We sell pool equipment under our own brand and have it made under contract. We need a corded robot that cleans private pools, with a remote and a wheeled caddy to store and move it all.

1. Pools up to 12 m by 6 m and 2.5 m deep. It scrubs floor, walls and waterline at 12 m/min or more. Owners set by hand how far it shifts sideways between climbs.
2. It filters at least 14 m³/h, stops dirt of 60 µm and holds 1 kg of it. Emptying needs no tools.
3. It runs from the supply unit we already buy: 190 × 70 × 150 mm, 2.3 kg, 28 V DC, 180 W, 10 A for 5 s, IP54, with a switch and a radio receiver. This stands 3.5 m from the water, at the middle of a long side, and travels on the caddy.
4. Whatever goes under water is IP68, tested at 3 m, and bears chlorine, salt and sun.
5. One person lifts it out by its handle with 20 litres still inside: 300 N. It then drains by itself.
6. The cable must not wind up during a three-hour run.
7. A 12 mm test finger can't reach the pump's blades.
8. A radio remote with display steers it by hand. It runs on ordinary cells, stays dry and parks on the caddy.
9. The caddy is at most 600 mm wide with the cable off, with its grip 1.0 to 1.25 m high. The full set without the cable weighs at most 20 kg.
10. 6,000 sets a year. Factory cost €380 at most, with tooling spread over four years.

The maker is a general contract manufacturer. It has plastic and rubber moulding, machining, sheet metal, tube work, welding, painting, electronics and final assembly, and buys castings, extrusions, sewn goods, motors and cable from regional suppliers.

## Design

**What the pool asks**

- Lifting: 300 N at the grip, 150 N a side. The 20 litres hang on whatever closes the bottom: 196 N.
- Depth: 3 m of water is 0.03 N/mm² on every seal.
- Climbing: flooded, the robot should weigh about 10 N (estimate). Drag at 0.25 m/s is ½ × 1000 × 1.2 × 0.41 × 0.30 × 0.25² = 5 N.
- Cable: √(6² + 9.5²) = 11.2 m to the far corner, plus 2.5 m down, is 13.7 m.

**Where the pump and the motors go**

| Choice | Taken | Alternative | Why it loses |
|---|---|---|---|
| Pump | in the robot | ashore, 15 m hose of 38 mm bore | at 14 m³/h, hose friction (factor 0.02) takes about 180 W, the whole supply |
| Drive | two gearmotors, each turning two brush halves by a track | one gearmotor per brush half | two more motors of 850 g, and four more shaft seals |
| Caddy uprights | aluminium tube | the same tube in steel | 1.1 kg more for the pair, and it rusts once the paint chips |
| | | moulded | a tool almost 700 mm long, for what is sold as stock tube |

The pump's motor stands in the middle of a sealed box, with a drive motor on each side of it. Water enters two flapped intakes in the bottom lid, passes the bag and leaves at the top. The jet presses the robot down.

**Tracks and brushes**

Each 24 V, 20 W gearmotor gives 2.4 N m at 67 rpm. An 18-tooth pulley drives 24-tooth end wheels, so the brushes turn at 50 rpm. At 48 mm radius that is 15 m/min.

The 15 N of climbing and drag needs 15 × 0.048 × 18/24 = 0.54 N m, or 0.27 N m a motor. The rest is for scrubbing, track friction and cable drag.

The polyurethane track is made 12 mm short and stretched on, for about 45 N of tension (estimate). Rated torque pulls with 2.4/0.0274 = 88 N, but the 6 N m peak pulls with 219 N, which would slacken one run. A shroud in the side plate stands less than 1 mm from the track's lugs. The teeth are 2.8 mm deep, so they can't climb out.

The pulley runs in plain bearings in the body wall and side plate, which take much of the track's side pull off the motor shaft. A cross pin passes the torque.

**Keeping water out of the motor box**

Each 8 mm shaft passes a 688 bearing and two lip seals in one reamed bore. The box opens downward, and depth presses its lid onto the gasket: 0.03 × 274 × 95 = 780 N at 3 m. The 3 mm cord lies in a 2.3 mm groove.

The pump motor gives 80 W at 2,800 rpm and turns a 78 mm impeller in an 81 mm duct. The outlet grille has 6 mm slots. Below the duct, 18 vanes stand 9.4 to 10 mm apart at their inner edges.

**A handle that floats, steers and lifts**

Foam in both ends of the handle keeps the robot upright in the water. The handle swings 92° each way. Its pins also slide in slots of the side plates, to straight ahead or to 5° or 10° either way, which sets the sideways shift. A sprung comb on each side holds the setting until a thumb presses it down 6.8 mm.

Each acetal pin has an 11 mm square neck. With 150 N at 12 mm from the plate, 1,800 N mm / 197 mm³ = 9 MPa.

**Emptying the bag**

The bottom lid snaps into two spring tabs of the body. Each carries 98 N of water on a bar 4.5 mm high, which bridges 20.6 mm under the lid's lug. Held at both ends, it bends with 98 × 20.6/12 = 168 N mm. On 5.4 mm³, at its thin lower edge, that is 31 MPa, about two thirds of ASA's yield. The opening's sharp corners raise that and need a radius. The bag holds nearly 5 litres on two wire bows. Its brim is pinched under the body's sill, so dirt can't pass round it. Four rubber valves in the body's sides let the water out.

**Materials and processes at 6,000 a year**

| Pieces | Material | Process | What it asks of the shape |
|---|---|---|---|
| Body, cover, side plates, handle, lid | ASA | injection moulding | walls mostly 2.5 to 4 mm, draft, rounded inside corners |
| Motor box and its lid | PBT-GF30 | injection moulding | the box's seal bores reamed afterwards |
| Wheels, hubs, pulleys, bushes, pins | acetal | injection moulding | drafted bores |
| Tracks | TPU | injection moulding | drafted teeth |
| Brushes | TPE | moulding with four slides | wrapped on and buttoned |
| Roller tubes | PVC pipe | sawing, milling | stock 63 × 2 |
| Axles, tie rod | stainless 316 | sawing, turning | one piece serves all three |
| Bumper, flaps, cable guard | EPDM | pressing or die cutting | |
| Bag | polyester, 50 µm | die cutting, sewing | flat panels |
| Tray and caddy wheels | PP | injection moulding | sockets bored straight |
| Uprights | aluminium 6063-T6 | sawing, drilling, coating | straight tube |
| Collars with cable hooks | PA6-GF30 | injection moulding | |

To meet the cost aim, side plate, handle arm and top-handle shell are symmetrical fore and aft or turn round. One mould each serves both places.

**Caddy and remote**

The robot stands in a well of the tray, nose up by 8°. Two 35 mm uprights carry the supply holder, the cable hooks and the top handle. Tipping the robot over the wheels takes about 10.5 × 9.81 × 0.35/1.07 = 34 N at the grip. The remote has four keys, a stick and a display, takes two AAA cells, and clips to one leg of the handle.

**Cable and bought parts**

Bought are motors, bearings, seals, supply, connectors, slip ring and fasteners. The floating cable is 12 mm thick and lies in just over eight turns on the hooks. A swivel with a three-way, 10 A slip ring sits near the robot. A clamp squeezes a rubber guard onto the cable where it enters the body, and an IP68 plug joins it to the motor box.

At the motors' ratings the supply gives about 6.1 A, or 171 W. With both drives at their limit it gives 9.8 A (estimates).

**Assembly and service**

1. Press the bearings into the empty motor box. Fit board, motors and seals, then close and leak-test it.
2. Screw the box into the body, fit cable and clamp, set the cover on the bumper and screw it down from below.
3. Build the rollers. Close one side with track and plate, then the other.
4. Fit the handle, then the lid with its bag.

The motor unit comes out whole, but only after the handle, both side plates, the rollers, which block the cover's screws, the cover and the pulleys, whose hubs sit on its shafts.

**Check against the brief**

- Speed: met, 15 m/min at rated load and without slip, against 12.
- Pool size: met. Coil and tail come to about 15 m, against 13.7 m.
- Walls and waterline: to be tested. At 14 m³/h the jet gives only about 5 N (1000 × 0.0039²/0.0030), so suction under the lid must do most of the holding. Whether it gives 15 N of grip has to be worked out; if not, the handle needs more foam.
- Sideways shift set by hand: met, five settings; their effect: to be tested.
- Flow: to be tested; estimate 16 m³/h.
- Dirt: 50 µm cloth against 60 µm, and nearly 5 litres for 1 kg, met. Emptying without tools: met, by two spring tabs.
- Supply: to be tested. The estimates, 171 of 180 W and a peak of 9.8 of 10 A, leave little room; the controller must end that peak within 5 s. The caddy's pocket, 192 × 71 mm, fits.
- IP68 at 3 m, chlorine, salt and sun: to be tested.
- Lifting at 300 N: to be tested. The stresses worked out are 9 MPa in the pins and 31 MPa in the lid's tabs, which come nearest their limit. Draining: missed for about a litre, which the lid's 22 mm collar holds back; the lid's floor needs drain holes. The rest: to be tested.
- Cable winding up: to be tested.
- Test finger: met at the outlet, 6 mm. The vanes' gaps, at most 10 mm, let in its tapered tip about 4 mm below the blades: to be tested, with closer vanes if it touches.
- Remote: keys, display, cells and parking met; steering and stopping by radio to be tested. It has no seals, so owners must keep it dry.
- Caddy: met, about 516 of 600 mm wide with the remote on and the grip at 1,125 mm, within 1,000 to 1,250. The coiled cable hangs wider, at about 640 mm, and its loose ends reach further.
- Mass: 16.8 of 20 kg, met on estimated weights.
- Cost: not costed; €380 has to be checked, with tooling over 24,000 sets. Shared moulds, two drive motors and sawn uprights serve it.

Weak spots: the cable clamp may hold only about 100 N at worst (estimate), so the robot must not be lifted by its cable. Owners will try it all the same, and a full robot would drop: this need is missed. A clamp that holds more than three times as much has to be worked out, and so has the strength of cable, swivel and splice. Before release, all four must hold 300 N with a margin in a pull test, which may take a dearer cable. The model still has the weak clamp.

The drives have no brake; gear friction holds them. The supply's switch is at least 3.5 m from a hand caught in a track or brush. So the left one of the remote's two large keys stops all three motors, by radio and the cable's data wire, even when the remote sleeps. Parked on the caddy, the remote is as far away as the switch. The controller therefore also stops all three by itself when the pump's current shows a dry run, and they stay off until the owner starts them again. The pump starts first, and the drives follow only if it draws water. The firmware for all this isn't in the model yet. A hand caught under water while the remote is parked still has no stop within reach, so the instructions must forbid bathing and reaching in while the robot runs. The hazard stays open: the controller must also cut a drive whose encoder shows it held. How quickly the controller senses that the robot has left the water, and whether air drawn at the waterline stops it there too, has to be tested before release.

design.py (build123d, millimetres) builds the pieces and their assembly, and ends with product, the parts list, where each made piece names the folder of its shop programs. Its other words: bodies: what moves as one, the first standing still; joins: how the copies of a body hold; joints: a tree, each at 0 in the pose drawn; loose: taken away before the rest moves; stops: copies that meet at the end of a range; couples: gears, screws, belts and cables; springs: their two ends; cables: drawn only; order: each copy with the way it comes from, and how far; show: about six seconds of the product at work; in_place: wound, tied or threaded where it sits; limbs: a latch, tab or flap that bends as part of its piece; yearly: how many are made in a year; spec: the ratings, loads, sizes and flows of such a product; turn: leaves its place by turning; drives: what moves each axis; tools: tool points with their payload. Part 1 of 4:

FILE: design.py
"""Three-motor pool cleaning robot, on its caddy with cable, supply and remote."""

import math
from functools import cache

from build123d import *


# ---- General
WALL, THIN_WALL = 3, 2.5
DRAFT, PIN_DRAFT, SHUT_OFF = 1, 0.6, 3.5  # the last where the halves of a mould shut on each other
CORNER_R, THIN_CORNER_R, ROOT_R = 1.5, 1.2, 0.8  # inside corners of mouldings: between walls, between thin walls, at ribs and bosses
PILOT_42, PILOT_35, PILOT_29, PILOT_22 = 3.3, 2.8, 2.3, 1.7  # for thread-forming screws
CLEAR_42, CLEAR_35, CLEAR_29, CLEAR_22 = 4.5, 3.8, 3.2, 2.5
PLAY, BEARING_PRESS = 0.3, 0.03  # running fits between mouldings; reamed seats

# ---- Robot: x across, y backward, z = 0 under the brushes
ROLLER_Y, ROLLER_Z = 165, 48
AXLE_D, AXLE_X = 8, 198
BRUSH_X0, BRUSH_X1, BRUSH_ROWS, BRUSH_TEETH = 10, 163, 28, 15
TUBE_D, TUBE_WALL, KEY_W, KEY_L = 63, 2, 6, 10  # PVC pipe 63 x 2
FLOOD_D, FLOOD_PITCH, PORT_D, PORT_R = 8, 36, 13, 19.5  # the rollers flood and drain through holes in the tube and ports in both its ends
BUTTON_D, BUTTON_OFFSET, BRUSH_SEAM = 6, 7.5, 1.2  # two rows of buttons close a brush on its tube
FLOOD_HOLES = [(BRUSH_X0 + BRUSH_X1) / 2 + k * FLOOD_PITCH for k in (-1, 0, 1)]
BRUSH_BUTTONS = [((BRUSH_X0 + BRUSH_X1) / 2 + k * FLOOD_PITCH, s * BUTTON_OFFSET) for s in (-1, 1) for k in (-1.5, -0.5, 0.5, 1.5)]
FLANGE_D, BUSH_D, BUSH_L = 80, 12, 14
TRACK_X0, TRACK_X1, TRACK_BAND, TRACK_LUG, TRACK_TOOTH = 168, 193, 3, 4, 2.8
TRACK_BITE, SHROUD_GAP = 1, 0.8  # the free track lies so far inside each wheel; room between its lugs and the shroud over the pulley
WHEEL_TEETH, WHEEL_R = 24, 36.5  # R on the track's pitch line
PULLEY_TEETH, DRIVE_Z = 18, 135
PULLEY_R = WHEEL_R * PULLEY_TEETH / WHEEL_TEETH
PULLEY_HUB_D, PULLEY_JOURNAL_D, CROSS_PIN_D, CROSS_PIN_X = 18, 12, 3, 155
CROSS_PIN_RIDGE_D = 3.15  # over the ridges of a grooved pin ISO 8742, which grip in the shaft's drilled hole
GUIDE_Y, GUIDE_Z, GUIDE_D = 52, 104, 28
STUD_D = 10.6
STUDS = [(s * y, z) for y, z in ((GUIDE_Y, GUIDE_Z), (95, ROLLER_Z)) for s in (-1, 1)]  # carry the side plates

BODY_X, SILL_Z, KNEE_Z, RIM_Z, RIM_STEP, BUMPER_H = 164, 14.6, 100, 183, 14, 8
BUMPER_SQUEEZE = 1  # the cover's rim presses the bumper by so much, which holds it against the suction
# z, half length, bow of the front, corner radius, wall along y
BODY_FOOT = [(SILL_Z, 110.4, 2, 5, 2.6), (KNEE_Z, 111.3, 2, 5, 4.2)]
BODY_ROWS = [BODY_FOOT[1], (116, 132, 6, 12, 4.8), (140, 160, 15, 20, 4.1), (168, 178, 24, 24, 3.3), (200, 184, 28, 24, 3)]
BODY_RIB_PITCH, BODY_RIBS, BODY_RIB_H = 32, 8, 9
COVER_SCREWS, COVER_SEAT_Z = [(i * 64, j * 165) for i in (-1, 1) for j in (-1, 1)], 193
# z, half width, half length of the shoulders, their bow, corner radius, half width and half length of the panel, wall along y
COVER_ROWS = [(188, 165, 183, 28, 24, 85, 186, 3), (205, 164.7, 180, 27, 24, 86, 184, 3.2), (230, 164.2, 164, 23, 24, 91, 171, 3.8), (260, 163.6, 137, 16, 24, 97, 145, 4.1), (287, 163, 110, 9, 22, 101, 115, 4.4)]
PANEL_X, PANEL_BOW, SEAT_Z, TOP_Z, MOUND_Z = 106, 5, 287, 292, 296
GILL_X, GILL_DEPTH, GILLS = 122, 9, [(211, 234), (242, 266)]
MOUND_R, MOUND_FLAT_R, DUCT_D, DUCT_Z = 86, 68, 81, 240
GRILLE_D, GRILLE_SCREW_X, GRILLE_SLOT, GRILLE_RINGS = 104, 58, 6, (39, 31, 23, 15)  # outer radii of slots that a child's finger doesn't pass
COVER_GATE, FACE_GATE, GATE_SINK = (0, 46.5), (0, 10), 0.8  # where cover and remote face are gated, and the room for a vestige
CAP_X, CAP_Y, CAP_W, CAP_L, CAP_H, CAP_PEG_Y = 134.5, 70, 54, 62, 16, 23
VENT_D, VENT_R, VENT_FLAP_T = 7, 11, 1  # air holes under the caps

PLATE_X0, PLATE_X1, PLATE_CUT_X, PLATE_CUT_Y, PLATE_CUT_Z, SHELF_Z, TOWER_X, TOWER_Z = 166, 207, 195, 173, 94, 182, 188, 258
PLATE_OUTLINE = [(201, 14, 34), (201, 76, 30), (172, 98, 30), (122, 127, 14), (92, SHELF_Z, 9)]
TOWER_OUTLINE = [(86, 172, 8), (60, TOWER_Z, 18)]
PIVOT_Z, PIVOT_D, PIVOT_END = 205, 11, 206
PIVOT_TAIL_X, PIVOT_CORNER = 169, 2
SWING, SKEW, LEAN = 92.4, 10, 40  # the handle's swing each way until its arms lie on the shelves, its diagonal setting, and how far it lies back
LATCH_X, LATCH_T, LATCH_TRAVEL, LATCH_GUIDE_Y, LATCH_GUIDE_Z = 179.5, 3.5, 6.8, 34, 229
SPRING_D, SPRING_WIRE, SPRING_Z, SPRING_FITTED, SPRING_FREE, SPRING_COILS = 8, 0.7, 222, 20, 28, 8
BUTTON_Y = 14

# ---- Handle: z from the pivot toward the grip
GRIP_Z, BAR_X, ARM_HUB_X = 270, 202, 194
# x, height of the centre, half height, half depth
FLOAT_ROWS = [(56, 269, 20, 18), (85, 257, 33, 28), (110, 248, 44, 37), (140, 241, 54, 45), (170, 238, 59.5, 50), (BAR_X, 236, 62.5, 53)]
SCOOP_X, SCOOP_Z, GRIP_RIB_Z, ARM_SEAM_Z = 186, 247, 6, 170
ARM_PORTS, ARM_PORT_D = [(i * 31, 236 + j * 30) for i in (-1, 1) for j in (-1, 1)] + [(0, 283)], 6  # flood and drain the handle round its foam
ARM_ROWS = [(-22, 226, 16), (30, 227, 18), (110, 228, 21), (190, 227, 25), (245, 222, 24), (295, 213, 17)]  # z, outer x, half width

# ---- Motor unit
BOX_X, BOX_Y, BOX_Z1, BOX_WALL, BOX_FLANGE, BOX_LID_T = 136.6, 47, 218, 3.5, 4.5, 4
BOX_RIM_X, BOX_RIM_Y = 149, 59
BOX_MOUNTS = [(i * 151, j * 69) for i in (-1, 1) for j in (-1, 1)]
LID_SCREWS = [(x, j * 54) for x in range(-125, 126, 50) for j in (-1, 1)] + [(i * 144, j * 36) for i in (-1, 1) for j in (-1, 1)]
GASKET_X, GASKET_Y, GASKET_R, CORD, GROOVE_W, GROOVE_H = 137, 47.4, 9, 3, 4, 2.3
MOTOR_X, MOTOR_L, PUMP_Z, PUMP_D, PUMP_L = 132, 96, BOX_Z1 - BOX_WALL, 66, 104
MOTOR_SCREWS, MOTOR_PAD = [(i * 18, j * 18) for i in (-1, 1) for j in (-1, 1)], 8
SHAFT_D, SHAFT_FLAT, DRIVE_SHAFT_L, PUMP_SHAFT_L = 8, 3, 27.5, 44
SHAFT_PLAY = 0.02  # the motors' shafts are 8 f7, and slide through the box's bearings
SEAL_D, SEAL_W, SHOULDER = 16, 5, 2  # bearing 688 and lip seals 8 x 16 x 5 share one bore
GLAND_L = SHOULDER + 3 * SEAL_W
IMPELLER_D, IMPELLER_PITCH, IMPELLER_BLADES, VANES = 78, 48, 3, 18
SOCKET_X, SOCKET_D = 85, 20
BOARD_X, BOARD_Z, BOARD_L, BOARD_W, BOARD_T = -84, 206, 88, 78, 1.6
BOARD_HOLES = [(i * 39, j * 34) for i in (-1, 1) for j in (-1, 1)]
BOARD_PLUGS = {"supply": (26, -30), "pump": (26, 30), "right motor": (7, 30), "left motor": (7, -30), "right encoder": (-12, 30), "left encoder": (-12, -30)}
CABLE_D, LEAD_D, GUARD_D, GUARD_L = 12, 7, 18, 58
EXIT_Z = RIM_Z + RIM_STEP + BUMPER_H + GUARD_D / 2  # the cable leaves on the centre line, where the floats pass to each side of it
CLAMP_Y, CLAMP_SCREW_X, CLAMP_EAR_Z, CLAMP_EAR_T = 142, 17, 2, 3.5
CLAMP_BITE, CLAMP_LEGS_W = 1.4, 23.4  # the clamp's arch lies so far inside the bend guard; its legs enter between the screws' bosses
WEB_T, WEB_Z = 2, 195  # thickness and height of the top of the web that braces the clamp's pedestal

# ---- Bottom lid and bag
LID_Z, LID_X, LID_Y = 14, 164, 110.4
COLLAR_X, COLLAR_Y, COLLAR_Z, COLLAR_R, LID_RIB_Y, LID_RIB_H = 141, 98, 36, 4, 14, 32
BAG_T, BAG_GRIP, HEM_T, HEM_Z0, HEM_Z1 = 1, 0.3, 1.5, 18, 33  # the elastic hem draws the cloth onto the collar by the grip
BRIM_GAP = 0.2  # round the collar, for the radius at its root
INTAKE_X, INTAKE_Y, INTAKE_L, INTAKE_W, INTAKE_Z, FLAP_T = 50, 58, 130, 22, 32, 1.5
FLAP_SCREW_Y, FLAP_SCREW_PITCH, FLAP_HOLE, FLAP_SPIGOT_D, FLAP_SQUEEZED = 38, 50, 6.2, 5.8, 0.8  # the screws seat on spigots, with the rubber at 0.8 of its thickness
DRAINS, DRAIN_D, DRAIN_R0, DRAIN_R1, DRAIN_STEM_D = [(s * 59, ROLLER_Z) for s in (-1, 1)], 54, 6.5, 22.5, 6  # in the body's side walls, on the clean side of the bag
BOW_X, BOW_Y, BOW_Z, BOW_D, BOW_R = 132, 85, 148, 4, 20
BOW_SOCKET, BOW_GRIP, BOW_PRESS = 20, 12, 0.1  # depth of a bow's socket, and of the part that grips the wire
TAB_Y, TAB_Z0, TAB_Z1, TAB_SLOT, LUG_Y = 17, 6.5, 52, 1.6, 10  # the spring tabs of the body, and the lugs that they hold
NICHE_X, NICHE_Y = 153, 21  # a closed niche behind each tab keeps its slots out of the suction chamber

# ---- Caddy, in the frame of the floor
TILT, FRONT_ROLLER_Z = 8, 138  # the robot stands nose up
TRAY_OUTLINE = [(224, -238, 12), (253, 40, 300), (253, 190, 10), (224, 190, 3), (224, 372, 14)]
TRAY_Z, LIP_Z, SKIRT_Z, SKIRT_SLOPE, WELL_X, WELL_Y0, WELL_Y1 = 127, 108, 68, 4, 208.5, -225, 212
FOOT_X, FOOT_Y, FOOT_W = 145, -135, 38
UPRIGHT_X, UPRIGHT_Y, UPRIGHT_D, UPRIGHT_WALL, UPRIGHT_Z0, UPRIGHT_Z1 = 193, 271.4, 35, 1.5, 45, 731
SOCKET_BORE = UPRIGHT_D + 0.3  # over the powder coat
BOLT_Z, BOLT_HOLE, BOLT_ACCESS, BOLT_PAD = 85, 5.5, 10, 21.5  # holds an upright in its socket
CADDY_WHEEL_D, CADDY_WHEEL_W, CADDY_WHEEL_X, CADDY_AXLE_D, CADDY_AXLE_Y = 110, 24, 236.7, 10, 350
CLIP_X = CADDY_WHEEL_X + CADDY_WHEEL_W / 2 + 3.3  # groove of the wheel's clip
COLLAR_H, SPIGOT_L = 32, 45
COLLAR_PIN_Z, COLLAR_PIN_D, COLLAR_PIN_L = -24, 5, 32
TOP_LEAN, TOP_D, TOP_H, TOP_BEND_R, GRIP_PITCH, GRIP_GROOVES, WAIST = 22, 40, 390, 62, 24, 11, (118, 252)
HOLDER_X, HOLDER_EAR_X, HOLDER_Z0, HOLDER_Z1, HOLDER_T = 224, 252, 152, 376, 12
SADDLE_W, SADDLE_H, SADDLE_Z, PEG_D = 56, 138, 239, 4
SADDLE_SCREWS = [(i * 22.5, j * 55) for i in (-1, 1) for j in (-1, 1)]
SUPPLY_W, SUPPLY_T, SUPPLY_H, SUPPLY_Z = 190, 70, 150, 175
OUTLET_AT, MAINS_AT, MAINS_PLUG_D = (10, 90), (10, 110), 36.5
POCKET_X, POCKET_WALL, LIP_W, LIP_H, LIP_Y = SUPPLY_W / 2 + 1, 4.2, 30, 44, HOLDER_T + SUPPLY_T + 1  # corner lips keep the supply on its shelf

# ---- Remote: y = 0 at its seam, z = 0 at its widest
REMOTE_OUTLINE = [(17, -152, 10), (21, -60, 60), (26, -40, 20), (78, 8, 11), (38, 20, 120)]
FACE_OUTLINE = [(27, -34, 5), (70, 6, 7), (36, 15.5, 110)]
REMOTE_T, REMOTE_WALL, REMOTE_Y, REMOTE_Z = 14, 2, -46, 288
DISPLAY_Z, DISPLAY_W, DISPLAY_H, STICK_Z = -3, 68, 15, -55
KEYS = [(-22, -22, 15, 11), (0, -22, 15, 11), (22, -18, 11, 6), (22, -27, 11, 6)]  # x, z, width, height
REMOTE_BOARD_Y, REMOTE_BOARD_SCREWS = -7, [(-47, 2), (47, 2), (0, -72)]
REMOTE_BOARD_OUTLINE = [(11, -77, 2), (11, -38, 2), (28, -33, 2), (53, -3, 2), (53, 7, 2), (30, 12, 2)]
REMOTE_SCREWS, REMOTE_CLIP_SCREWS = [(-58, 3), (58, 3), (0, -144)], [-62, -80]
KEY_TRAVEL, SWITCH_H = 0.4, 2.5  # C&K PTS810 switches
CLIP_Z, CLIP_PEG_D = sum(REMOTE_CLIP_SCREWS) / 2, 5
CELL_Z, CELL_PLUG = -113, (6.5, -64)
DOOR_W, DOOR_Z0, DOOR_Z1, DOOR_T = 22, -137, -91, 1.5  # the opening over the cells

# ---- On the cable
BALL_D, BALL_L, BALL_AT, BALL_LEAN = 50, 62, (256, 312, 496), 12
SPLICE_D, SPLICE_TAIL = 14, 60  # the dark sleeve under the ball
SWIVEL_D, SWIVEL_L, SWIVEL_AT, SWIVEL_BEARING_D, STEM_D, STEM_BORE = 32, 72, (228, 326, 286), 21, 12, 9
SWIVEL_SEAL_D, NOSE_L, SLIP_RING_Z, GROMMET_Z = 19, 14, 24, 21  # the seal's seat is 19 H8
GLAND_D, GLAND_THREAD, GLAND_TAPPED, GLAND_SEAT, GLAND_NOSE = 20, 8, 10, 1.2, 28  # M20 x 1.5, on a rubber washer of 1.5 that it squeezes to the seat's size
HOOK_Y = 150
# left, top, right, bottom and y of each turn of the coil
COIL = [(-322, 908, 302, 240, 386), (-310, 896, 288, 280, 398), (-294, 884, 268, 374, 384), (-284, 874, 256, 440, 370), (-272, 868, 252, 402, 357), (-264, 858, 242, 474, 344), (-258, 852, 234, 524, 331), (-244, 846, 226, 586, 318), (-258, 840, 226, 578, 305)]

ROBOT = Pos(0, -ROLLER_Y, FRONT_ROLLER_Z) * Rot(-TILT, 0, 0) * Pos(0, ROLLER_Y, -ROLLER_Z)
HANDLE = ROBOT * Pos(0, 0, PIVOT_Z) * Rot(-LEAN, 0, 0)
TOP = Pos(0, UPRIGHT_Y, UPRIGHT_Z1 + COLLAR_H) * Rot(TOP_LEAN, 0, 0)
REMOTE = TOP * Pos(-UPRIGHT_X, REMOTE_Y, REMOTE_Z)
HALF_TURN = [Rot(0, 0, 0), Rot(0, 0, 180)]
CUT, KEEP = Mode.SUBTRACT, Mode.INTERSECT


# ======== Sketch and feature tools. Corners are (u, v) or (u, v, radius); u, v are y, z across "x", x, z across "y" and x, y across "z".
def across(axis, at):
    return {"x": Plane.YZ.offset(at), "y": Plane.XZ.offset(-at), "z": Plane.XY.offset(at)}[axis]


def along(axis, length=1):
    return Vector(*(length * (axis == a) for a in "xyz"))


def rect(u0, u1, v0, v1, r=0):
    return [(u0, v0, r), (u1, v0, r), (u1, v1, r), (u0, v1, r)]


def centred(w, h, r=0, at=(0, 0)):
    return rect(at[0] - w / 2, at[0] + w / 2, at[1] - h / 2, at[1] + h / 2, r)


def both_sides(half):
    return [*half, *((-c[0], *c[1:]) for c in reversed(half))]


def notch(r, centre, mouth):
    """A notch in a moulding's edge for something round of radius r; its flanks lean, as the steel shuts along them."""
    end = centre + math.copysign(r, centre - mouth)
    half = r * math.tan(math.radians(45 - SHUT_OFF / 2))
    return both_sides([(half + lean_in(end - mouth, SHUT_OFF), mouth), (half, end, r - 0.5)])


def neighbours(corners):
    points = [Vector(*c[:2]) for c in corners]
    return [(points[k - 1], p, points[(k + 1) % len(points)], corners[k][2] if len(corners[k]) > 2 else 0) for k, p in enumerate(points)]


def grown(corners, by):
    """The same outline, moved outward by so much."""
    sense = math.copysign(1, sum(p.cross(b).Z for _, p, b, _ in neighbours(corners)))
    moved = []
    for a, p, b, r in neighbours(corners):
        into, onward = (p - a).normalized(), (b - p).normalized()
        n, m = (Vector(t.Y, -t.X) * sense for t in (into, onward))
        q = p + (n + m) * (by / (1 + n.dot(m)))
        moved.append((q.X, q.Y, r and max(r + by * math.copysign(1, into.cross(onward).Z * sense), 0.3)))
    return moved


def outline(corners):
    """A closed wire of lines and corner arcs."""
    ends = []
    for a, p, b, r in neighbours(corners):
        back, onward = (a - p).normalized(), (b - p).normalized()
        half = math.acos(max(-1, back.dot(onward))) / 2
        reach = r / math.tan(half)
        ends.append((p + back * reach, r and p + (back + onward).normalized() * (r / math.sin(half) - r), p + onward * reach, r))
    edges = []
    for (start, middle, end, r), following in zip(ends, ends[1:] + ends[:1]):
        edges += [Edge.make_three_point_arc(start, middle, end)] if r else []
        edges += [Edge.make_line(end, following[0])] if (end - following[0]).length > 1e-6 else []
    return Wire(edges)


def lean_in(length, draft):
    return abs(length) * math.tan(math.radians(draft))


def prism(axis, start, end, corners, draft=0, edge=0):
    """An outline extruded from start to end; it narrows by the draft, and its far edge may be rounded."""
    base = across(axis, start) * outline(corners)
    if draft:
        solid = Solid.make_loft([base, across(axis, end) * outline(grown(corners, -lean_in(end - start, draft)))], ruled=True)
    else:
        solid = Solid.extrude(Face(base), along(axis, end - start))
    return solid.fillet(edge, solid.faces().sort_by(Axis((0, 0, 0), along(axis, end - start)))[-1].edges()) if edge else solid


def pin(axis, start, end, d, at=(0, 0), draft=0):
    """A boss or hole of diameter d at start; it narrows by the draft."""
    base = Plane(across(axis, start).from_local_coords(at), z_dir=along(axis, end - start))
    if draft:
        return Solid.make_cone(d / 2, d / 2 - lean_in(end - start, draft), abs(end - start), base)
    return Solid.make_cylinder(d / 2, abs(end - start), base)


def pilot(axis, mouth, end, d, at=(0, 0)):
    """The cored hole for a thread-forming screw."""
    return pin(axis, mouth, end, d + 0.15, at, PIN_DRAFT)


def drill_point(across_it):
    """How much deeper a drill's cone cuts, so far inside its edge."""
    return across_it / math.tan(math.radians(59))


def turned(axis, profile, at=(0, 0)):
    """A profile of (radius, place along the axis) revolved about it."""
    centre = across(axis, 0).from_local_coords(at)
    sheet = Plane(centre, x_dir=across(axis, 0).y_dir, z_dir=across(axis, 0).y_dir.cross(along(axis)))
    return Solid.revolve(Face(sheet * outline(profile)), 360, Axis(centre, along(axis)))


def ring(axis, start, end, outer, inner, at=(0, 0)):
    return turned(axis, rect(inner / 2, outer / 2, start, end), at)


def inside_corners(part, where=lambda middle: True):
    """The sharp inside corners of a piece, as far as their middles lie where asked."""
    normals, corners = {}, []
    for face in part.faces():
        for edge in face.edges().filter_by(lambda e: e.length > 0.01 and where(e @ 0.5)):
            normal = face.normal_at(edge @ 0.5)
            if normals.setdefault(edge, normal).cross(normal).dot(edge % 0.5) > 0.5:
                corners.append(edge)
    return corners


def level(axis, at):
    """Tells whether a point lies in that plane."""
    return lambda point: abs(point.dot(along(axis)) - at) < 0.01


def polar(r, degrees):
    return r * math.cos(math.radians(degrees)), r * math.sin(math.radians(degrees))


def around(axis, count, solid, first=0):
    return [solid.rotate(Axis((0, 0, 0), along(axis)), first + 360 * k / count) for k in range(count)]


def four_ways(solid):
    """A feature at all four corners of the robot."""
    return [s.rotate(Axis.Z, a) for s in (solid, solid.mirror(Plane.YZ)) for a in (0, 180)]


def facing(at, way):
    return Location(Plane(at, z_dir=way))


def between(rows, z):
    """The row at height z."""
    a, b = next((a, b) for a, b in zip(rows, rows[1:]) if z <= b[0] or b is rows[-1])
    return [u + (v - u) * (z - a[0]) / (b[0] - a[0]) for u, v in zip(a, b)]


# ======== Body and cover
def plan(z, x, y, bow, r, panel=None, only_panel=False):
    """The robot seen from above at height z: straight sides, bowed ends, round corners; panel is (half width, half length, where its flank ends)."""
    big = (x * x + bow * bow) / (2 * bow)
    on_bow = lambda u: (u, y - big + math.sqrt(big * big - u * u))
    turn = math.asin((x - r) / (big - r))
    cx, cy = x - r, y - big + (big - r) * math.cos(turn)
    on_corner = lambda a: (cx + r * math.sin(a), cy + r * math.cos(a))
    corner = [on_corner(turn), on_corner((turn + math.pi / 2) / 2), (x, cy)]
    if panel:
        edge, foot = (panel[0], panel[1] - PANEL_BOW), on_bow(panel[2])
        middle, quarter = [(-edge[0], edge[1]), (0, panel[1]), edge], [[edge, foot]]
        quarter += [] if only_panel else [[foot, on_bow((foot[0] + corner[0][0]) / 2), corner[0]], corner]
    else:
        middle, quarter = [(-corner[0][0], corner[0][1]), (0, y), corner[0]], [corner]
    last = quarter[-1][-1]
    half = [middle, *quarter, [last, (last[0], -last[1])], *([(u, -v) for u, v in run[::-1]] for run in quarter[::-1])]
    runs = [[(s * u, s * v, z) for u, v in run] for s in (1, -1) for run in half]
    return Wire([Edge.make_line(*run) if len(run) == 2 else Edge.make_three_point_arc(*run) for run in runs])


def under_rim(z):
    """All below the seam of body, bumper and cover, which steps up in the middle."""
    return prism("y", -300, 300, both_sides([(300, -100), (300, z), (96, z), (86, z + RIM_STEP)]))


def body_wall(z):
    return 3.6 - lean_in(z - KNEE_Z, 0.55)


@cache
def body_skin():
    return [Solid.make_loft([plan(z, BODY_X, y, bow, r) for z, y, bow, r, _ in rows], ruled=rows is BODY_FOOT) for rows in (BODY_FOOT, BODY_ROWS)]


@cache
def body_room():
    return [Solid.make_loft([plan(z, BODY_X - body_wall(z), y - t, bow, r - WALL) for z, y, bow, r, t in rows], ruled=rows is BODY_FOOT) for rows in (BODY_FOOT, BODY_ROWS)]


def body_rib(x):
    front = lambda z: between(BODY_ROWS, z)[1] - between(BODY_ROWS, z)[2] * (x / BODY_X) ** 2
    side = [(105, KNEE_Z - 2), (front(KNEE_Z) - 1, KNEE_Z - 2), (front(116) + BODY_RIB_H + 2, 114, 20), (front(140) + BODY_RIB_H + 1, 138, 40), (front(168) + 4, 168, 20), (front(199) + 0.8, 199), (front(199) - 8, 199)]
    return prism("x", x - 3, x + 3, side) & prism("y", 100, 200, [(x - 0.8, KNEE_Z - 3), (x + 0.8, KNEE_Z - 3), (x + 1.8, 200), (x - 1.8, 200)])


def niche(inset):
    """The niche behind a spring tab, from the sill to the knee; inset: 0 its wall, 1 its hollow."""
    if inset:
        return prism("z", SILL_Z, KNEE_Z - WALL, rect(NICHE_X - 0.4, BODY_X - body_wall(SILL_Z), -NICHE_Y, NICHE_Y, 2.2), 0.55, THIN_CORNER_R)
    wall, y = BODY_X - body_wall(KNEE_Z), NICHE_Y + WALL
    half = [(y, NICHE_X - 3.4, WALL), (y, wall, CORNER_R), (y + 5, wall, 0), (y + 5, BODY_X - 1, 0)]
    return prism("z", KNEE_Z, SILL_Z, [(u, v, r) for v, u, r in both_sides(half)], 0.55)


def drain_windows(at):
    """Four windows round the hole for a flap's stem."""
    spokes = [prism("x", 158, PLATE_X0, centred(w, h, at=at)) for w, h in ((DRAIN_D, WALL), (WALL, DRAIN_D))]
    return [*(ring("x", 158, PLATE_X0, 2 * DRAIN_R1, 2 * DRAIN_R0, at) - spokes).solids(), pin("x", 158, PLATE_X0, DRAIN_STEM_D, at)]


def make_body():
    seat = EXIT_Z - GUARD_D / 2
    with BuildPart() as body:
        add(body_skin())
        fillet(inside_corners(body, level("z", KNEE_Z)), CORNER_R)
        add([rib for k in range(BODY_RIBS // 2) for rib in four_ways(body_rib((k + 0.5) * BODY_RIB_PITCH))])
        add(body_room(), mode=CUT)
        add(under_rim(RIM_Z), mode=KEEP)
        # channels for the cover's screws, and the pedestal of the cable clamp
        x, y = COVER_SCREWS[-1]
        hood = prism("z", COVER_SEAT_Z, 120, rect(x - 12.5, x + 12.5, y - 12, y + 40, 10), -DRAFT)
        pedestal = prism("z", seat, 110, centred(46, 16, 7, (0, CLAMP_Y)), -DRAFT)
        inside = Solid.make_loft([plan(z, BODY_X - 2, v - t / 2, bow, r - 1.5) for z, v, bow, r, t in BODY_ROWS])
        add([*four_ways((hood & inside).solid()), (pedestal & inside).solid(), (pedestal & prism("z", RIM_Z, seat, centred(100, 400))).solid()])
        # a web before and behind the pedestal leads a pull on the cable into the wall
        web = prism("x", -5, 5, [(110, KNEE_Z), (CLAMP_Y - 7, WEB_Z), (200, WEB_Z), (200, KNEE_Z)]) & prism("z", WEB_Z, KNEE_Z, rect(-WEB_T / 2, WEB_T / 2, 100, 200), -0.5)
        add((web & inside).solid())
        add(four_ways(prism("z", COVER_SEAT_Z - WALL, 110, rect(x - 9.5, x + 9.5, y - 9, y + 40, 7), -DRAFT)), mode=CUT)
        add(prism("z", seat - WALL, 105, centred(40, 10, 4, (0, CLAMP_Y)), -DRAFT), mode=CUT)
        fillet(inside_corners(body, lambda p: body_room()[1].is_inside(p, 0.01) or p.Z > COVER_SEAT_Z - WALL - 1), CORNER_R)
        add([pin("z", COVER_SEAT_Z - WALL - 1, COVER_SEAT_Z + 1, CLEAR_42, at) for at in COVER_SCREWS], mode=CUT)
        add([pin("z", seat, EXIT_Z + CLAMP_EAR_Z, 8, (s * CLAMP_SCREW_X, CLAMP_Y), PIN_DRAFT) for s in (-1, 1)])
        add([pilot("z", EXIT_Z + CLAMP_EAR_Z + 1, seat - 0.5, PILOT_35, (s * CLAMP_SCREW_X, CLAMP_Y)) for s in (-1, 1)], mode=CUT)
        # lugs for the motor box
        x, y = BOX_MOUNTS[-1]
        add(four_ways(pin("z", KNEE_Z, 84, 9.4, (x, y), PIN_DRAFT)) + four_ways(prism("z", KNEE_Z, 85, rect(x + 2, BODY_X - 2, y - 1.7, y + 1.7), PIN_DRAFT)))
        add([pilot("z", KNEE_Z + 1, 83, PILOT_42, at) for at in BOX_MOUNTS], mode=CUT)
        # on each side: studs for the side plate, the pulley's bearing, two drains, and the spring tab that holds the bottom lid, with its niche
        for side in HALF_TURN:
            add(side * niche(0))
            add(side * niche(1), mode=CUT)
            add([side * pin("x", BODY_X - 1, AXLE_X, STUD_D, at, PIN_DRAFT) for at in STUDS] + [side * ring("x", BODY_X - 1, TRACK_X0 - 1, 16, 8, at) for at in STUDS[:2]])
        fillet(inside_corners(body, lambda p: abs(abs(p.X) - BODY_X) < 0.01), CORNER_R)  # the studs' roots
        for side in HALF_TURN:
            add([side * window for at in DRAINS for window in drain_windows(at)], mode=CUT)
            add(side * pin("x", BODY_X - 1, BODY_X + 1, PULLEY_HUB_D + 8, (0, DRIVE_Z)))
            add([side * pin("x", 158, AXLE_X + 1, PILOT_42, at) for at in STUDS], mode=CUT)
            add(side * prism("y", -TAB_Y, TAB_Y, [*((BODY_X - body_wall(z), z) for z in (SILL_Z, LID_Z - WALL - 1)), (BODY_X - 1, TAB_Z0), (BODY_X, TAB_Z0), (BODY_X, SILL_Z)]))
            openings = [rect(-LUG_Y - PLAY, LUG_Y + PLAY, LID_Z - WALL, SILL_Z), *(rect(s * TAB_Y, s * (TAB_Y + TAB_SLOT), TAB_Z0, TAB_Z1) for s in (-1, 1))]
            add([side * pin("x", 158, PLATE_X0, PULLEY_HUB_D + PLAY, (0, DRIVE_Z))] + [side * prism("x", 158, PLATE_X0, o) for o in openings], mode=CUT)
    return body.part


def make_bumper():
    z, x, y, bow, r, panel_x, panel_y, _ = COVER_ROWS[0]
    with BuildPart() as bumper:
        extrude(Face(plan(RIM_Z, x + 0.5, y + 2, bow, r, (panel_x, panel_y + 2, PANEL_X))), 30, dir=(0, 0, 1))
        extrude(Face(plan(RIM_Z, x - 5, y - 5, bow - 1, r - 4)), 30, dir=(0, 0, 1), mode=CUT)
        # eyes round the cover's bosses
        u, v = COVER_SCREWS[-1]
        add(four_ways(prism("z", RIM_Z + RIM_STEP, RIM_Z + RIM_STEP + WALL, [(u - 8, v - 8, 7), (u + 8, v - 8, 7), (u + 8, v + 12), (u - 8, v + 12)])))
        add([pin("z", RIM_Z, 210, 9.6, at) for at in COVER_SCREWS], mode=CUT)
        add(under_rim(RIM_Z + BUMPER_H + BUMPER_SQUEEZE), mode=KEEP)
        add(under_rim(RIM_Z), mode=CUT)
    return bumper.part


def cover_plan(z, inset, only_panel=False, drop=0):
    """inset: 0 outside, 1 inside the wall."""
    _, x, y, bow, r, panel_x, panel_y, t = between(COVER_ROWS, z)
    return plan(z - drop, x - WALL * inset, y - t * inset, bow, r - WALL * inset, (panel_x - inset, panel_y - t * inset, PANEL_X - 2.5 * inset), only_panel)


def cover_skin(inset):
    heights = [row[0] for row in COVER_ROWS[:-1]] + [SEAT_Z - WALL * inset]
    top = TOP_Z - WALL * inset
    crown = [cover_plan(heights[-1], inset, True)] + [plan(z, 160, y - 5 - 2 * inset, 9, 22, (x - 4 - 2 * inset, y - 2 * inset, x - 2.5 * inset), True) for z, x, y in ((top - 2, 105, 109), (top, 102, 95))]
    mound = turned("z", [(0, top - 1), (MOUND_R - inset, top - 1), (MOUND_R - 0.4, top + 1), (MOUND_FLAT_R - inset, MOUND_Z - WALL * inset), (0, MOUND_Z - WALL * inset)]) if not inset else pin("z", top - 1, MOUND_Z - WALL, 2 * MOUND_R + 4, draft=76)
    shell = Solid.make_loft([cover_plan(z, inset) for z in heights])
    shoulders = shell.faces().sort_by(Axis.Z)[-1].edges().filter_by(lambda edge: abs(edge.center().X) > PANEL_X)
    return [shell.fillet(CORNER_R, shoulders) if inset else shell, Solid.make_loft(crown), mound]


def gill(z0, z1, inset):
    """A stepped scoop in a shoulder; it runs out round the corner."""
    t, z0, z1 = 3.4 * inset, z0 - WALL * inset, z1 + inset
    steps = []
    for z, depth in ((z0 - 1, GILL_DEPTH + 1.5 * inset), (z1 + 1, -2.5)):
        _, x, y, bow, r, *_ = between(COVER_ROWS, z)
        steps.append(plan(z, x + 1.5 - t, y - depth - t, bow, r + 4 - t))
    return (prism("z", z0, z1, rect(GILL_X - WALL * inset, 190, 80, 200), -3) - Solid.make_loft(steps, ruled=True)).solid()


def cable_notch():
    return prism("y", 150, 300, notch(GUARD_D / 2 + 0.2, EXIT_Z, RIM_Z))


def air_bleed():
    """A notch in the duct's top, under the grille's rim: the air in the crown leaves by the outlet."""
    return prism("z", MOUND_Z + 1, MOUND_Z - 7, rect(-4, 4, -GRILLE_D / 2 + 3, -DUCT_D / 2 + 2, 1), 3)


def make_cover():
    with BuildPart() as room:
        add(cover_skin(1))
        add([g for z in GILLS for g in four_ways(gill(*z, 1))], mode=CUT)
        add([pin("z", COVER_SEAT_Z, 262, 8, at, -PIN_DRAFT) for at in COVER_SCREWS], mode=CUT)
        add([pin("z", MOUND_Z, 283, 8, (s * GRILLE_SCREW_X, 0), PIN_DRAFT) for s in (-1, 1)] + [pin("z", MOUND_Z, DUCT_Z, DUCT_D + 7, draft=PIN_DRAFT)], mode=CUT)
    with BuildPart() as cover:
        add(cover_skin(0))
        fillet(inside_corners(cover, level("z", SEAT_Z)), THIN_CORNER_R)
        add([g for z in GILLS for g in four_ways(gill(*z, 0))], mode=CUT)
        add(room.part, mode=CUT)
        fillet(inside_corners(cover, lambda p: abs(p.X) > GILL_X - 5 and p.Z < GILLS[-1][1]), THIN_CORNER_R)
        fillet(inside_corners(cover, level("z", MOUND_Z - WALL)), CORNER_R)
        add(under_rim(RIM_Z + BUMPER_H) - [pin("z", COVER_SEAT_Z, 210, 9.6, at) for at in COVER_SCREWS], mode=CUT)
        add([cable_notch(), air_bleed()], mode=CUT)
        add(pin("z", DUCT_Z - 1, MOUND_Z + 1, DUCT_D, draft=-PIN_DRAFT), mode=CUT)
        add([pilot("z", COVER_SEAT_Z, 228, PILOT_42 + 0.1, at) for at in COVER_SCREWS] + [pilot("z", MOUND_Z + 1, 282, PILOT_35, (s * GRILLE_SCREW_X, 0)) for s in (-1, 1)], mode=CUT)
        # under each cap: air holes, the screw and two pegs
        holes = [(CLEAR_35, 0, 0), (4.2, 0, CAP_PEG_Y), (4.2, 0, -CAP_PEG_Y), *((VENT_D, *polar(VENT_R, a)) for a in range(45, 360, 90))]
        add([h for d, u, v in holes for h in four_ways(pin("z", SEAT_Z - 4, SEAT_Z + 1, d, (CAP_X + u, CAP_Y + v)))], mode=CUT)
    return cover.part


def make_vent_cap():
    foot = [(-CAP_W / 2, -CAP_L / 2, 13), (CAP_W / 2, -CAP_L / 2, 23), (CAP_W / 2, CAP_L / 2, 23), (-CAP_W / 2, CAP_L / 2, 13)]
    with BuildPart() as cap:
        add([prism("z", 0, 1.2, foot), prism("z", 1.2, CAP_H, foot, 10.8, 9)])
        add(prism("z", 0, CAP_H - THIN_WALL, grown(foot, -THIN_WALL), 10, 6.5), mode=CUT)
        add([pin("z", CAP_H - 1, VENT_FLAP_T * FLAP_SQUEEZED, 7.6, draft=PIN_DRAFT), pin("z", 1, 0, FLAP_SPIGOT_D, draft=DRAFT)] + [pin("z", CAP_H - 2, -WALL, 4.2, (0, s * CAP_PEG_Y), PIN_DRAFT) for s in (-1, 1)])
        add(pilot("z", 0, CAP_H - 2.5, PILOT_35), mode=CUT)
        add([prism("z", CAP_H - 4, CAP_H + 1, centred(26, 3, 1.4, (0, v))) for v in (-14, -7, 7, 14)], mode=CUT)
    return cap.part


def make_vent_flap():  # lets the air out as the robot sinks
    with BuildPart() as flap:
        with BuildSketch():
            Circle(VENT_R + VENT_D)
            Circle(FLAP_HOLE / 2, mode=CUT)
        extrude(amount=VENT_FLAP_T)
    return flap.part


def make_grille():
    with BuildPart() as grille:
        with BuildSketch():
            Circle(GRILLE_D / 2)
            SlotOverall(2 * GRILLE_SCREW_X + 16, 16)
            for r in GRILLE_RINGS:
                Circle(r, mode=CUT)
                Circle(r - GRILLE_SLOT)
            with PolarLocations(24, 12):
                Rectangle(32, 2.2)
            Circle(GRILLE_SLOT / 2, mode=CUT)
            with Locations((-GRILLE_SCREW_X, 0), (GRILLE_SCREW_X, 0)):
                Circle(CLEAR_35 / 2, mode=CUT)
        extrude(amount=WALL)
        add(ring("z", -2.5, 0, DUCT_D + 0.8, 78))  # pilots in the duct
        add([side * pin("z", 0, GATE_SINK, 8, COVER_GATE, 20) for side in HALF_TURN], mode=CUT)  # takes the vestige of the cover's gate either way round
    return grille.part


# ======== Side plate, latch and handle (the right one; the left is the same piece turned round)
def plate_clearing():
    """What the side plate leaves open round the track; it cuts the sloping rim off square, and leans, as the steel shuts along it."""
    window = both_sides([(300, -100), (300, PLATE_CUT_Z + 300 - PLATE_CUT_Y), (PLATE_CUT_Y, PLATE_CUT_Z)])
    return (prism("x", 100, PLATE_X0, rect(-310, 310, -110, 400)) + prism("x", PLATE_CUT_X, PLATE_X0, window, -SHUT_OFF)).solid()


def button_notch():
    return prism("x", TOWER_X - WALL, PLATE_X0 - 1, rect(-BUTTON_Y - PLAY / 2, BUTTON_Y + PLAY / 2, TOWER_Z - 6, 400), -SHUT_OFF)


def notch_y(setting):
    return LATCH_X * math.tan(math.radians(SKEW * setting / 2))


def make_side_plate():
    lower, tower = both_sides(PLATE_OUTLINE), both_sides(TOWER_OUTLINE)
    screws = STUDS + [(s * ROLLER_Y, ROLLER_Z) for s in (-1, 1)]
    with BuildPart() as plate:
        add([prism("x", PLATE_X0, PLATE_X1, lower, DRAFT, 5), prism("x", PLATE_X0, TOWER_X, tower, DRAFT, 4)])
        add([prism("x", PLATE_X0, PLATE_X1 - WALL, grown(lower, -WALL), DRAFT, 2), prism("x", PLATE_X0, TOWER_X - WALL, grown(tower, -WALL), DRAFT, 1)], mode=CUT)
        fillet(inside_corners(plate, lambda p: level("x", TOWER_X)(p)), CORNER_R)
        add(plate_clearing(), mode=CUT)
        # sockets for studs and axles, the pulley's outer bearing, and ribs
        add([pin("x", PLATE_X1 - 1, PLATE_CUT_X, 15.6, at, PIN_DRAFT) for at in screws] + [pin("x", PLATE_X1 - 1, PLATE_CUT_X, 18.4, (0, DRIVE_Z), PIN_DRAFT)])
        add([prism("x", PLATE_X1 - 1, PLATE_CUT_X + 2, centred(2 * ROLLER_Y - 12, 1.8, at=(0, ROLLER_Z)), PIN_DRAFT)] + [prism("x", PLATE_X1 - 2.5, PLATE_CUT_X + 2, rect(y - 0.9, y + 0.9, 16.5, SHELF_Z - 2.5), PIN_DRAFT) for y, _ in STUDS[:2]])
        fillet(inside_corners(plate, lambda p: p.X > PLATE_CUT_X + 1), ROOT_R)
        add([pin("x", PLATE_X1 + 1, AXLE_X + WALL, 9.6, at, DRAFT) for at in screws], mode=CUT)
        add([pin("x", 190, PLATE_X1, CLEAR_42, at) for at in screws], mode=CUT)
        sockets = [(at, STUD_D - 0.4 if at in STUDS else AXLE_D + 0.1) for at in screws]
        add([cut for at, d in sockets for cut in (pin("x", AXLE_X, 194, d, at, -3), pin("x", PLATE_CUT_X - 0.1, PLATE_CUT_X + 1, d + 2.3, at, 45))], mode=CUT)
        # a shroud over the pulley keeps the track's teeth in mesh when a brush is held
        r, x0, x1 = PULLEY_R + TRACK_BAND / 2 + TRACK_LUG + SHROUD_GAP, PLATE_X1 - 1, TRACK_X0 + 4
        shroud = turned("x", [(r - 0.2, x0), (r + 2.1, x0), (r + 1.8, x1), (r + 0.9, x1), (r + 0.1, x1 + 2)], (0, DRIVE_Z))
        add(shroud & prism("x", x0, x1, rect(-50, 50, DRIVE_Z + 6, SHELF_Z), DRAFT))
        fillet(inside_corners(plate, level("x", PLATE_X1 - WALL)), ROOT_R)
        add(turned("x", [(0, 194), (7.3, 194), ((PULLEY_JOURNAL_D + PLAY) / 2, PLATE_CUT_X + 0.6), ((PULLEY_JOURNAL_D + PLAY) / 2, PLATE_X1 - WALL), (0, PLATE_X1 - WALL)], (0, DRIVE_Z)), mode=CUT)
        # the handle's slot, and guides, spring seat and button notch of its latch
        inner = LATCH_X - 5.3
        add([pin("x", TOWER_X - 1, inner, 7.6, (s * LATCH_GUIDE_Y, LATCH_GUIDE_Z), PIN_DRAFT) for s in (-1, 1)])
        seat = both_sides([(7, SPRING_Z - THIN_WALL), (7, SPRING_Z + 3), (4.4, SPRING_Z + 3), (4.4, SPRING_Z)])
        add(prism("x", TOWER_X - 1, inner, grown(seat, 0.06), 0.5))
        add([pilot("x", inner - 1, TOWER_X - 2.5, PILOT_35, (s * LATCH_GUIDE_Y, LATCH_GUIDE_Z)) for s in (-1, 1)], mode=CUT)
        add(prism("x", TOWER_X - 4, TOWER_X + 1, centred(2 * notch_y(2) + PIVOT_D + 5, PIVOT_D + 0.4, PIVOT_CORNER, (0, PIVOT_Z))), mode=CUT)
        add(button_notch(), mode=CUT)
    return plate.part


def make_latch():
    """A comb under the handle's pin; pressed down, it frees the pin to slide to another diagonal setting."""
    x0, x1, edge = LATCH_X - LATCH_T / 2, LATCH_X + LATCH_T / 2, notch_y(2) + PIVOT_D / 2 + 2
    spring_top, head = SPRING_Z + SPRING_FITTED, PIVOT_Z + PIVOT_D / 2 + LATCH_TRAVEL + 0.6
    guides = [(s * LATCH_GUIDE_Y, LATCH_GUIDE_Z + LATCH_TRAVEL / 2) for s in (-1, 1)]
    with BuildPart() as latch:
        with BuildSketch(across("x", x0)):
            add(Face(outline(both_sides([(edge + 7, PIVOT_Z - 13, 3), (edge + 7, 243, 5), (BUTTON_Y, 248), (BUTTON_Y, 250)]))))
            add(Face(outline(both_sides([(edge, PIVOT_Z + 0.2), (edge, head, 2), (8, head), (8, spring_top)]))), mode=CUT)
            with Locations([(notch_y(k), PIVOT_Z) for k in range(-2, 3)]):
                RectangleRounded(PIVOT_D + 1.2, PIVOT_D + 0.6, PIVOT_CORNER, mode=CUT)
        extrude(amount=LATCH_T)
        for way in (-5, 5):
            add([prism("x", LATCH_X, LATCH_X + way, centred(13, 13 + LATCH_TRAVEL, 6.4, at), DRAFT) for at in guides])
            add(prism("x", LATCH_X, LATCH_X + way, rect(-BUTTON_Y, BUTTON_Y, spring_top, TOWER_Z + 8, 2), DRAFT))
            add([prism("x", LATCH_X, LATCH_X + 1.2 * way, centred(7.8, 7.6 + LATCH_TRAVEL, 3.7, at), -DRAFT) for at in guides], mode=CUT)
            add(prism("x", LATCH_X + way / 4, LATCH_X + 1.2 * way, rect(-BUTTON_Y + THIN_WALL, BUTTON_Y - THIN_WALL, spring_top + THIN_WALL, TOWER_Z + 8 - THIN_WALL, 1), -DRAFT), mode=CUT)
        add(pin("z", spring_top + 1, spring_top - 4, 5, (LATCH_X, 0), 5))
    return latch.part


def make_latch_spring():
    with BuildPart() as spring:
        add(ring("z", 0, SPRING_FITTED, SPRING_D, SPRING_D - 2 * SPRING_WIRE))
    return spring.part


def make_pivot_pin():
    """Its square neck slides in the tower's slot and can't turn there; its tail backs on the cover while the screw is driven."""
    neck, shoulder, end, r = LATCH_X - LATCH_T / 2 - 0.2, ARM_HUB_X - 1, PIVOT_END, PIVOT_D / 2
    with BuildPart() as pivot:
        add([pin("x", neck - WALL, neck, 20), pin("x", neck - WALL, PIVOT_TAIL_X, 9.4, draft=DRAFT), prism("x", neck, shoulder, centred(PIVOT_D, PIVOT_D, PIVOT_CORNER), 0.5)])
        add(turned("x", [(0, shoulder), (r - 0.17, shoulder), (r - 0.3, end - 0.6), (r - 0.8, end), (0, end)]))
        add([pilot("x", end, end - 17, PILOT_42), pin("x", PIVOT_TAIL_X, end - 19.5, 5, draft=DRAFT)], mode=CUT)
    return pivot.part


def oval(x, z, high, deep):
    """A section of the handle; its seams lie off the mould's parting."""
    sheet = Plane((x, 0, z), x_dir=(0, 0, 1), z_dir=(1, 0, 0))
    return Wire([Edge.make_ellipse(high, deep, sheet, a, a + 180) for a in (25, 205)])


def float_body(inset, past=0):
    rows = [(x, z, a - inset * 1.1, b - inset * 1.05) for x, z, a, b in FLOAT_ROWS]
    return Solid.make_loft([oval(rows[0][0] + inset, *rows[0][1:]), *(oval(*r) for r in rows[1:-1]), oval(BAR_X + past, *rows[-1][1:])])


def scoops(inset):
    """The finger scoop in the front and the back of a float."""
    floor = Pos(SCOOP_X, 39 - inset, 0) * Rot(0, 0, 3.5)
    scoop = floor * prism("y", 0, 24, [(-105, 180), (inset, 180), (inset, SCOOP_Z - 2 + inset, 8 + inset), (-105, SCOOP_Z + 1 + inset)], -14)
    return [scoop, scoop.mirror(Plane.XZ)]


def make_handle_bar():
    """Grip and both float housings, cored from the ends; a rod through it draws the arms on."""
    with BuildPart() as room:
        add(float_body(THIN_WALL))
        add(Solid.make_loft([oval(0, GRIP_Z, 14.5, 10.5), oval(62, GRIP_Z, 15.5, 11.5)], ruled=True))
        add(scoops(THIN_WALL), mode=CUT)
    with BuildPart() as half:
        add(float_body(0))
        extrude(Face(oval(0, GRIP_Z, 18, 14)), 60, dir=(1, 0, 0))
        add([prism("x", 0, 60, [(s * 11, z - 2.2), (s * 14.4, z - 1.2, 0.7), (s * 14.4, z + 1.2, 0.7), (s * 11, z + 2.2)]) for s in (-1, 1) for z in (GRIP_Z - GRIP_RIB_Z, GRIP_Z + GRIP_RIB_Z)])
        add(scoops(0), mode=CUT)
        add(room.part, mode=CUT)
    with BuildPart() as bar:
        add([side * half.part for side in HALF_TURN])
        fillet(inside_corners(bar, lambda p: abs(p.X) > FLOAT_ROWS[0][0] + 2), THIN_CORNER_R)
        fillet(inside_corners(bar), ROOT_R)
    return bar.part


def make_float_core():  # closed-cell foam
    with BuildPart() as core:
        add(float_body(THIN_WALL + 0.6))
        add(prism("x", 75, BAR_X - 4.3, rect(-70, 70, 150, 310)), mode=KEEP)
        add([prism("z", 150, 310, [(70, s * 28), (BAR_X, s * 36), (BAR_X, s * 70), (70, s * 70)]) for s in (-1, 1)], mode=CUT)
        add(pin("x", BAR_X, 70, AXLE_D + 4, (0, GRIP_Z), PIN_DRAFT), mode=CUT)
    return core.part


def arm_channel(inset):
    sections = []
    for z, x, w in ARM_ROWS:
        x, w = x - inset, w - inset
        sections.append(across("z", z) * outline([(BAR_X - inset, -w), (x, -w + 1.2, 6 - inset), (x, w - 1.2, 6 - inset), (BAR_X - inset, w)]))
    return Solid.make_loft(sections)

def make_handle_arm():
    _, z, a, b = FLOAT_ROWS[-1]
    reach = lambda inset, z0, z1: prism("x", BAR_X - 3, 232, rect(-30, 30, z0 + inset, z1 - inset, 24 - inset), DRAFT)
    with BuildPart() as arm:
        add(arm_channel(0) & reach(0, -17, 290))
        add(Solid.make_loft([oval(BAR_X + x, z, a - t, b - t) for x, t in ((0, 0), (5, 1.5), (9, 7))]))
        outer, inner = (Solid.make_loft([oval(BAR_X - WALL, z, a - t, b - t), oval(230, z, a - t + s, b - t + s)], ruled=True) for t, s in ((2.7, 0.4), (5.5, -0.4)))
        rooms = ((arm_channel(THIN_WALL) & reach(THIN_WALL, -17, 290)) - (outer - inner)).solids()
        add([*rooms, Solid.make_loft([oval(BAR_X, z, a - 5.8, b - 5.8), oval(BAR_X + 6.5, z, a - 8, b - 8)], ruled=True)], mode=CUT)
        # spigot into the float, ribs, hub and screw bosses
        spigot = [Solid.make_loft([oval(BAR_X, z, a - t, b - t), oval(BAR_X - 4, z, a - t - s, b - t - s)], ruled=True) for t, s in ((2.95, 0.8), (5.4, -0.1))]
        add(spigot[0] - spigot[1])
        add([prism("x", 226, BAR_X + 2, rect(-w, w, v - 0.9, v + 0.9), PIN_DRAFT) & arm_channel(1) for v, w in ((45, 22), (90, 24), (135, 26))])
        add([turned("x", [(0, 225), (10.6, 225), (10.3, PIVOT_END - 3), (8.5, PIVOT_END - 3.5), (8.4, ARM_HUB_X), (0, ARM_HUB_X)])] + [pin("x", 217, AXLE_X, 14, (0, GRIP_Z), PIN_DRAFT)])
        fillet(inside_corners(arm, lambda p: p.X > BAR_X + 4 and p.Z < ARM_SEAM_Z or level("x", BAR_X + 6.5)(p)), ROOT_R)
        fillet(inside_corners(arm, lambda p: BAR_X + 7 < p.X and ARM_SEAM_Z < p.Z < z - a + 15), THIN_CORNER_R)
        fillet(inside_corners(arm, lambda p: level("x", BAR_X + 9)(p) and abs(p.Z - z) < 20), THIN_CORNER_R)
        add([pin("x", PIVOT_END - PLAY, 230, 15, draft=-DRAFT), pin("x", PIVOT_END, ARM_HUB_X - 1, PIVOT_D - 0.3, draft=-PIN_DRAFT), pin("x", ARM_HUB_X - 0.1, ARM_HUB_X + 0.7, PIVOT_D + 1.4, draft=45)], mode=CUT)
        add([pin("x", AXLE_X + WALL, 230, 8.4, (0, GRIP_Z), -PIN_DRAFT), pin("x", AXLE_X - 1, 210, CLEAR_42, (0, GRIP_Z))], mode=CUT)
        add([pin("x", BAR_X + 3, 230, ARM_PORT_D, at) for at in ARM_PORTS], mode=CUT)
        add(prism("z", ARM_SEAM_Z - 0.7, ARM_SEAM_Z + 0.7, rect(BAR_X - 2, 235, -35, 35)) - arm_channel(0.6), mode=CUT)
    return arm.part


# ======== Rollers and tracks (the right side, about the axis of each)
@cache
def track_runs(bite=TRACK_BITE):
    """The pitch line from the middle of the lower run: (length, point and outward normal at a distance) for each straight and arc. With no bite it is that of the stretched track."""
    guide, wheel = bite - (GUIDE_D + TRACK_BAND) / 2 - TRACK_LUG, WHEEL_R - bite
    wheels = [(Vector(ROLLER_Y, ROLLER_Z), wheel), (Vector(GUIDE_Y, GUIDE_Z), guide), (Vector(0, DRIVE_Z), PULLEY_R - bite), (Vector(-GUIDE_Y, GUIDE_Z), guide), (Vector(-ROLLER_Y, ROLLER_Z), wheel)]
    normal = lambda a: Vector(math.cos(a), math.sin(a))
    straight = lambda p, q, a: ((q - p).length, lambda s: (p + (q - p).normalized() * s, normal(a)))
    arc = lambda c, r, a, b: ((b - a if r > 0 else a - b) % math.tau * abs(r), lambda s: (c + normal(a + s / r) * r, normal(a + s / r)))
    leaves = [math.atan2((d - c).Y, (d - c).X) - math.acos((r - q) / (d - c).length) for (c, r), (d, q) in zip(wheels, wheels[1:])] + [-math.pi / 2]
    start = Vector(0, ROLLER_Z - wheel)
    runs, at, comes = [], start, -math.pi / 2
    for (c, r), goes in zip(wheels, leaves):
        runs += [straight(at, c + normal(comes) * r, comes), arc(c, r, comes, goes)]
        at, comes = c + normal(goes) * r, goes
    return runs + [straight(at, start, comes)]


def track_at(s):
    s %= sum(length for length, _ in track_runs())
    for length, place in track_runs():
        if s <= length + 1e-9:
            return place(s)
        s -= length


TRACK_L, TRACK_FITTED_L = (sum(length for length, _ in track_runs(bite)) for bite in (TRACK_BITE, 0))
TRACK_TEETH = 2 * round(TRACK_FITTED_L * WHEEL_TEETH / (2 * math.tau * WHEEL_R))
TRACK_PITCH = TRACK_L / TRACK_TEETH
TOOTH_ROOT, TOOTH_TIP = 5, 3  # widths of the track's inner teeth


def meshing(run):
    """The turn about x that brings a groove of the wheel on that arc to a tooth of the track."""
    middle = sum(length for length, _ in track_runs()[:run]) + track_runs()[run][0] / 2
    n = track_at(round(middle / TRACK_PITCH) * TRACK_PITCH)[1]
    return Rot(math.degrees(math.atan2(n.Y, n.X)), 0, 0)


def cogged(place, count, pitch, land, crest, root_w, crest_w):
    """A closed wire with a tooth or groove at each pitch; place(s, height) gives its points."""
    edges = []
    for k in range(count):
        s = k * pitch
        for s0, s1, height, s2, onward in ((s - crest_w / 2, s + crest_w / 2, crest, s + root_w / 2, land), (s + root_w / 2, s + pitch - root_w / 2, land, s + pitch - crest_w / 2, crest)):
            a, m, b = (place(t, height) for t in (s0, (s0 + s1) / 2, s1))
            edges += [Edge.make_line(a, b) if (m - (a + b) / 2).length < 0.01 else Edge.make_three_point_arc(a, m, b), Edge.make_line(b, place(s2, onward))]
    return Wire(edges)


def make_track():
    """An endless toothed band of polyurethane; its draft is that of the wheels. It is made 12 mm short and stretched on, which tensions it with about 45 N."""
    # It is drawn at its free length, and so a little into the wheels
    def sections(x):
        less = lean_in(x - TRACK_X0, PIN_DRAFT)
        place = lambda s, height: track_at(s)[0] + track_at(s)[1] * (height - less)
        lugs = cogged(place, TRACK_TEETH // 2, 2 * TRACK_PITCH, TRACK_BAND / 2, TRACK_BAND / 2 + TRACK_LUG, 11 - 1.6 * less, 8 - 1.6 * less)
        teeth = cogged(place, TRACK_TEETH, TRACK_PITCH, -TRACK_BAND / 2, -TRACK_BAND / 2 - TRACK_TOOTH, TOOTH_ROOT + 1.6 * less, TOOTH_TIP + 1.6 * less)
        return across("x", x) * lugs, across("x", x) * teeth
    outside, inside = zip(sections(TRACK_X0), sections(TRACK_X1))
    with BuildPart() as track:
        add(Solid.make_loft(outside, ruled=True))
        add(Solid.make_loft(inside, ruled=True), mode=CUT)
    return track.part


def toothed_rim(teeth, r, x0, x1):
    """The rim of a wheel that the track's teeth drive, cored from the outer side."""
    def cogs(x, less):
        place = lambda s, height: Vector(*polar(r + height - less, math.degrees(s / r)))
        return across("x", x) * cogged(place, teeth, math.tau * r / teeth, -TRACK_BAND / 2, -TRACK_BAND / 2 - TRACK_TOOTH - 0.2, TOOTH_ROOT + 0.6 + 2 * less, TOOTH_TIP + 0.6 + 1.6 * less)
    return Solid.make_loft([cogs(x0, -0.05), cogs(x1, 0.3)], ruled=True) - pin("x", x0, x1, 2 * r - 13.4, draft=-PIN_DRAFT)


def spokes(x0, x1, r0, r1, count=6):
    return around("x", count, prism("x", x0, x1, rect(r0, r1, -1.1, 1.1), PIN_DRAFT))


def ports(x0, x1):
    return around("x", 6, pin("x", x0, x1, PORT_D, (PORT_R, 0)), 30)


def tube_spigot(x0, x1):
    """Goes into a roller tube, with a key for its notch."""
    bore, way = TUBE_D - 2 * TUBE_WALL, math.copysign(1, x1 - x0)
    spigot = turned("x", [(bore / 2 - THIN_WALL, x0), (bore / 2 - 0.22, x0), (bore / 2 - 0.4, x1 - way), (bore / 2 - 0.9, x1), (bore / 2 - THIN_WALL + 0.2, x1)])
    return [spigot, prism("x", x0, x0 + way * (KEY_L - KEY_W / 2), rect(-KEY_W / 2 + 0.05, KEY_W / 2 - 0.05, bore / 2 - 1, TUBE_D / 2 - 0.3), PIN_DRAFT)]


def make_end_wheel():
    web, end = BRUSH_X1 + 3.5, TRACK_X1 + 0.5
    with BuildPart() as wheel:
        add(ring("x", BRUSH_X1, web, FLANGE_D, AXLE_D + 1))
        add([toothed_rim(WHEEL_TEETH, WHEEL_R, web, end), pin("x", web, end, 17.4, draft=PIN_DRAFT)])
        add(spokes(web, end - 3, 7, WHEEL_R - 5.6) + tube_spigot(BRUSH_X1, BRUSH_X1 - 14))
        add(ports(BRUSH_X1 - 1, web + 1), mode=CUT)
        add(turned("x", [(0, web - 1), (AXLE_D / 2 + 0.5, web - 1), (AXLE_D / 2 + 1.4, end - BUSH_L), (BUSH_D / 2 - 0.18, end - BUSH_L), (BUSH_D / 2, end - 0.5), (BUSH_D / 2 + 0.5, end), (0, end)]), mode=CUT)
    return wheel.part


def make_bush():
    x, r, bore = TRACK_X1 + 0.5, BUSH_D / 2 + 0.04, (AXLE_D + 0.2) / 2
    with BuildPart() as bush:
        add(turned("x", [(bore + 0.4, x - BUSH_L + 1), (r - 0.6, x - BUSH_L + 1), (r - 0.16, x - BUSH_L + 1.5), (r, x), (8.5, x), (8.5, x + 1.2), (bore + 0.5, x + 1.2), (bore + 0.14, x + 0.8), (bore, x - BUSH_L + 1.4)]))
    return bush.part
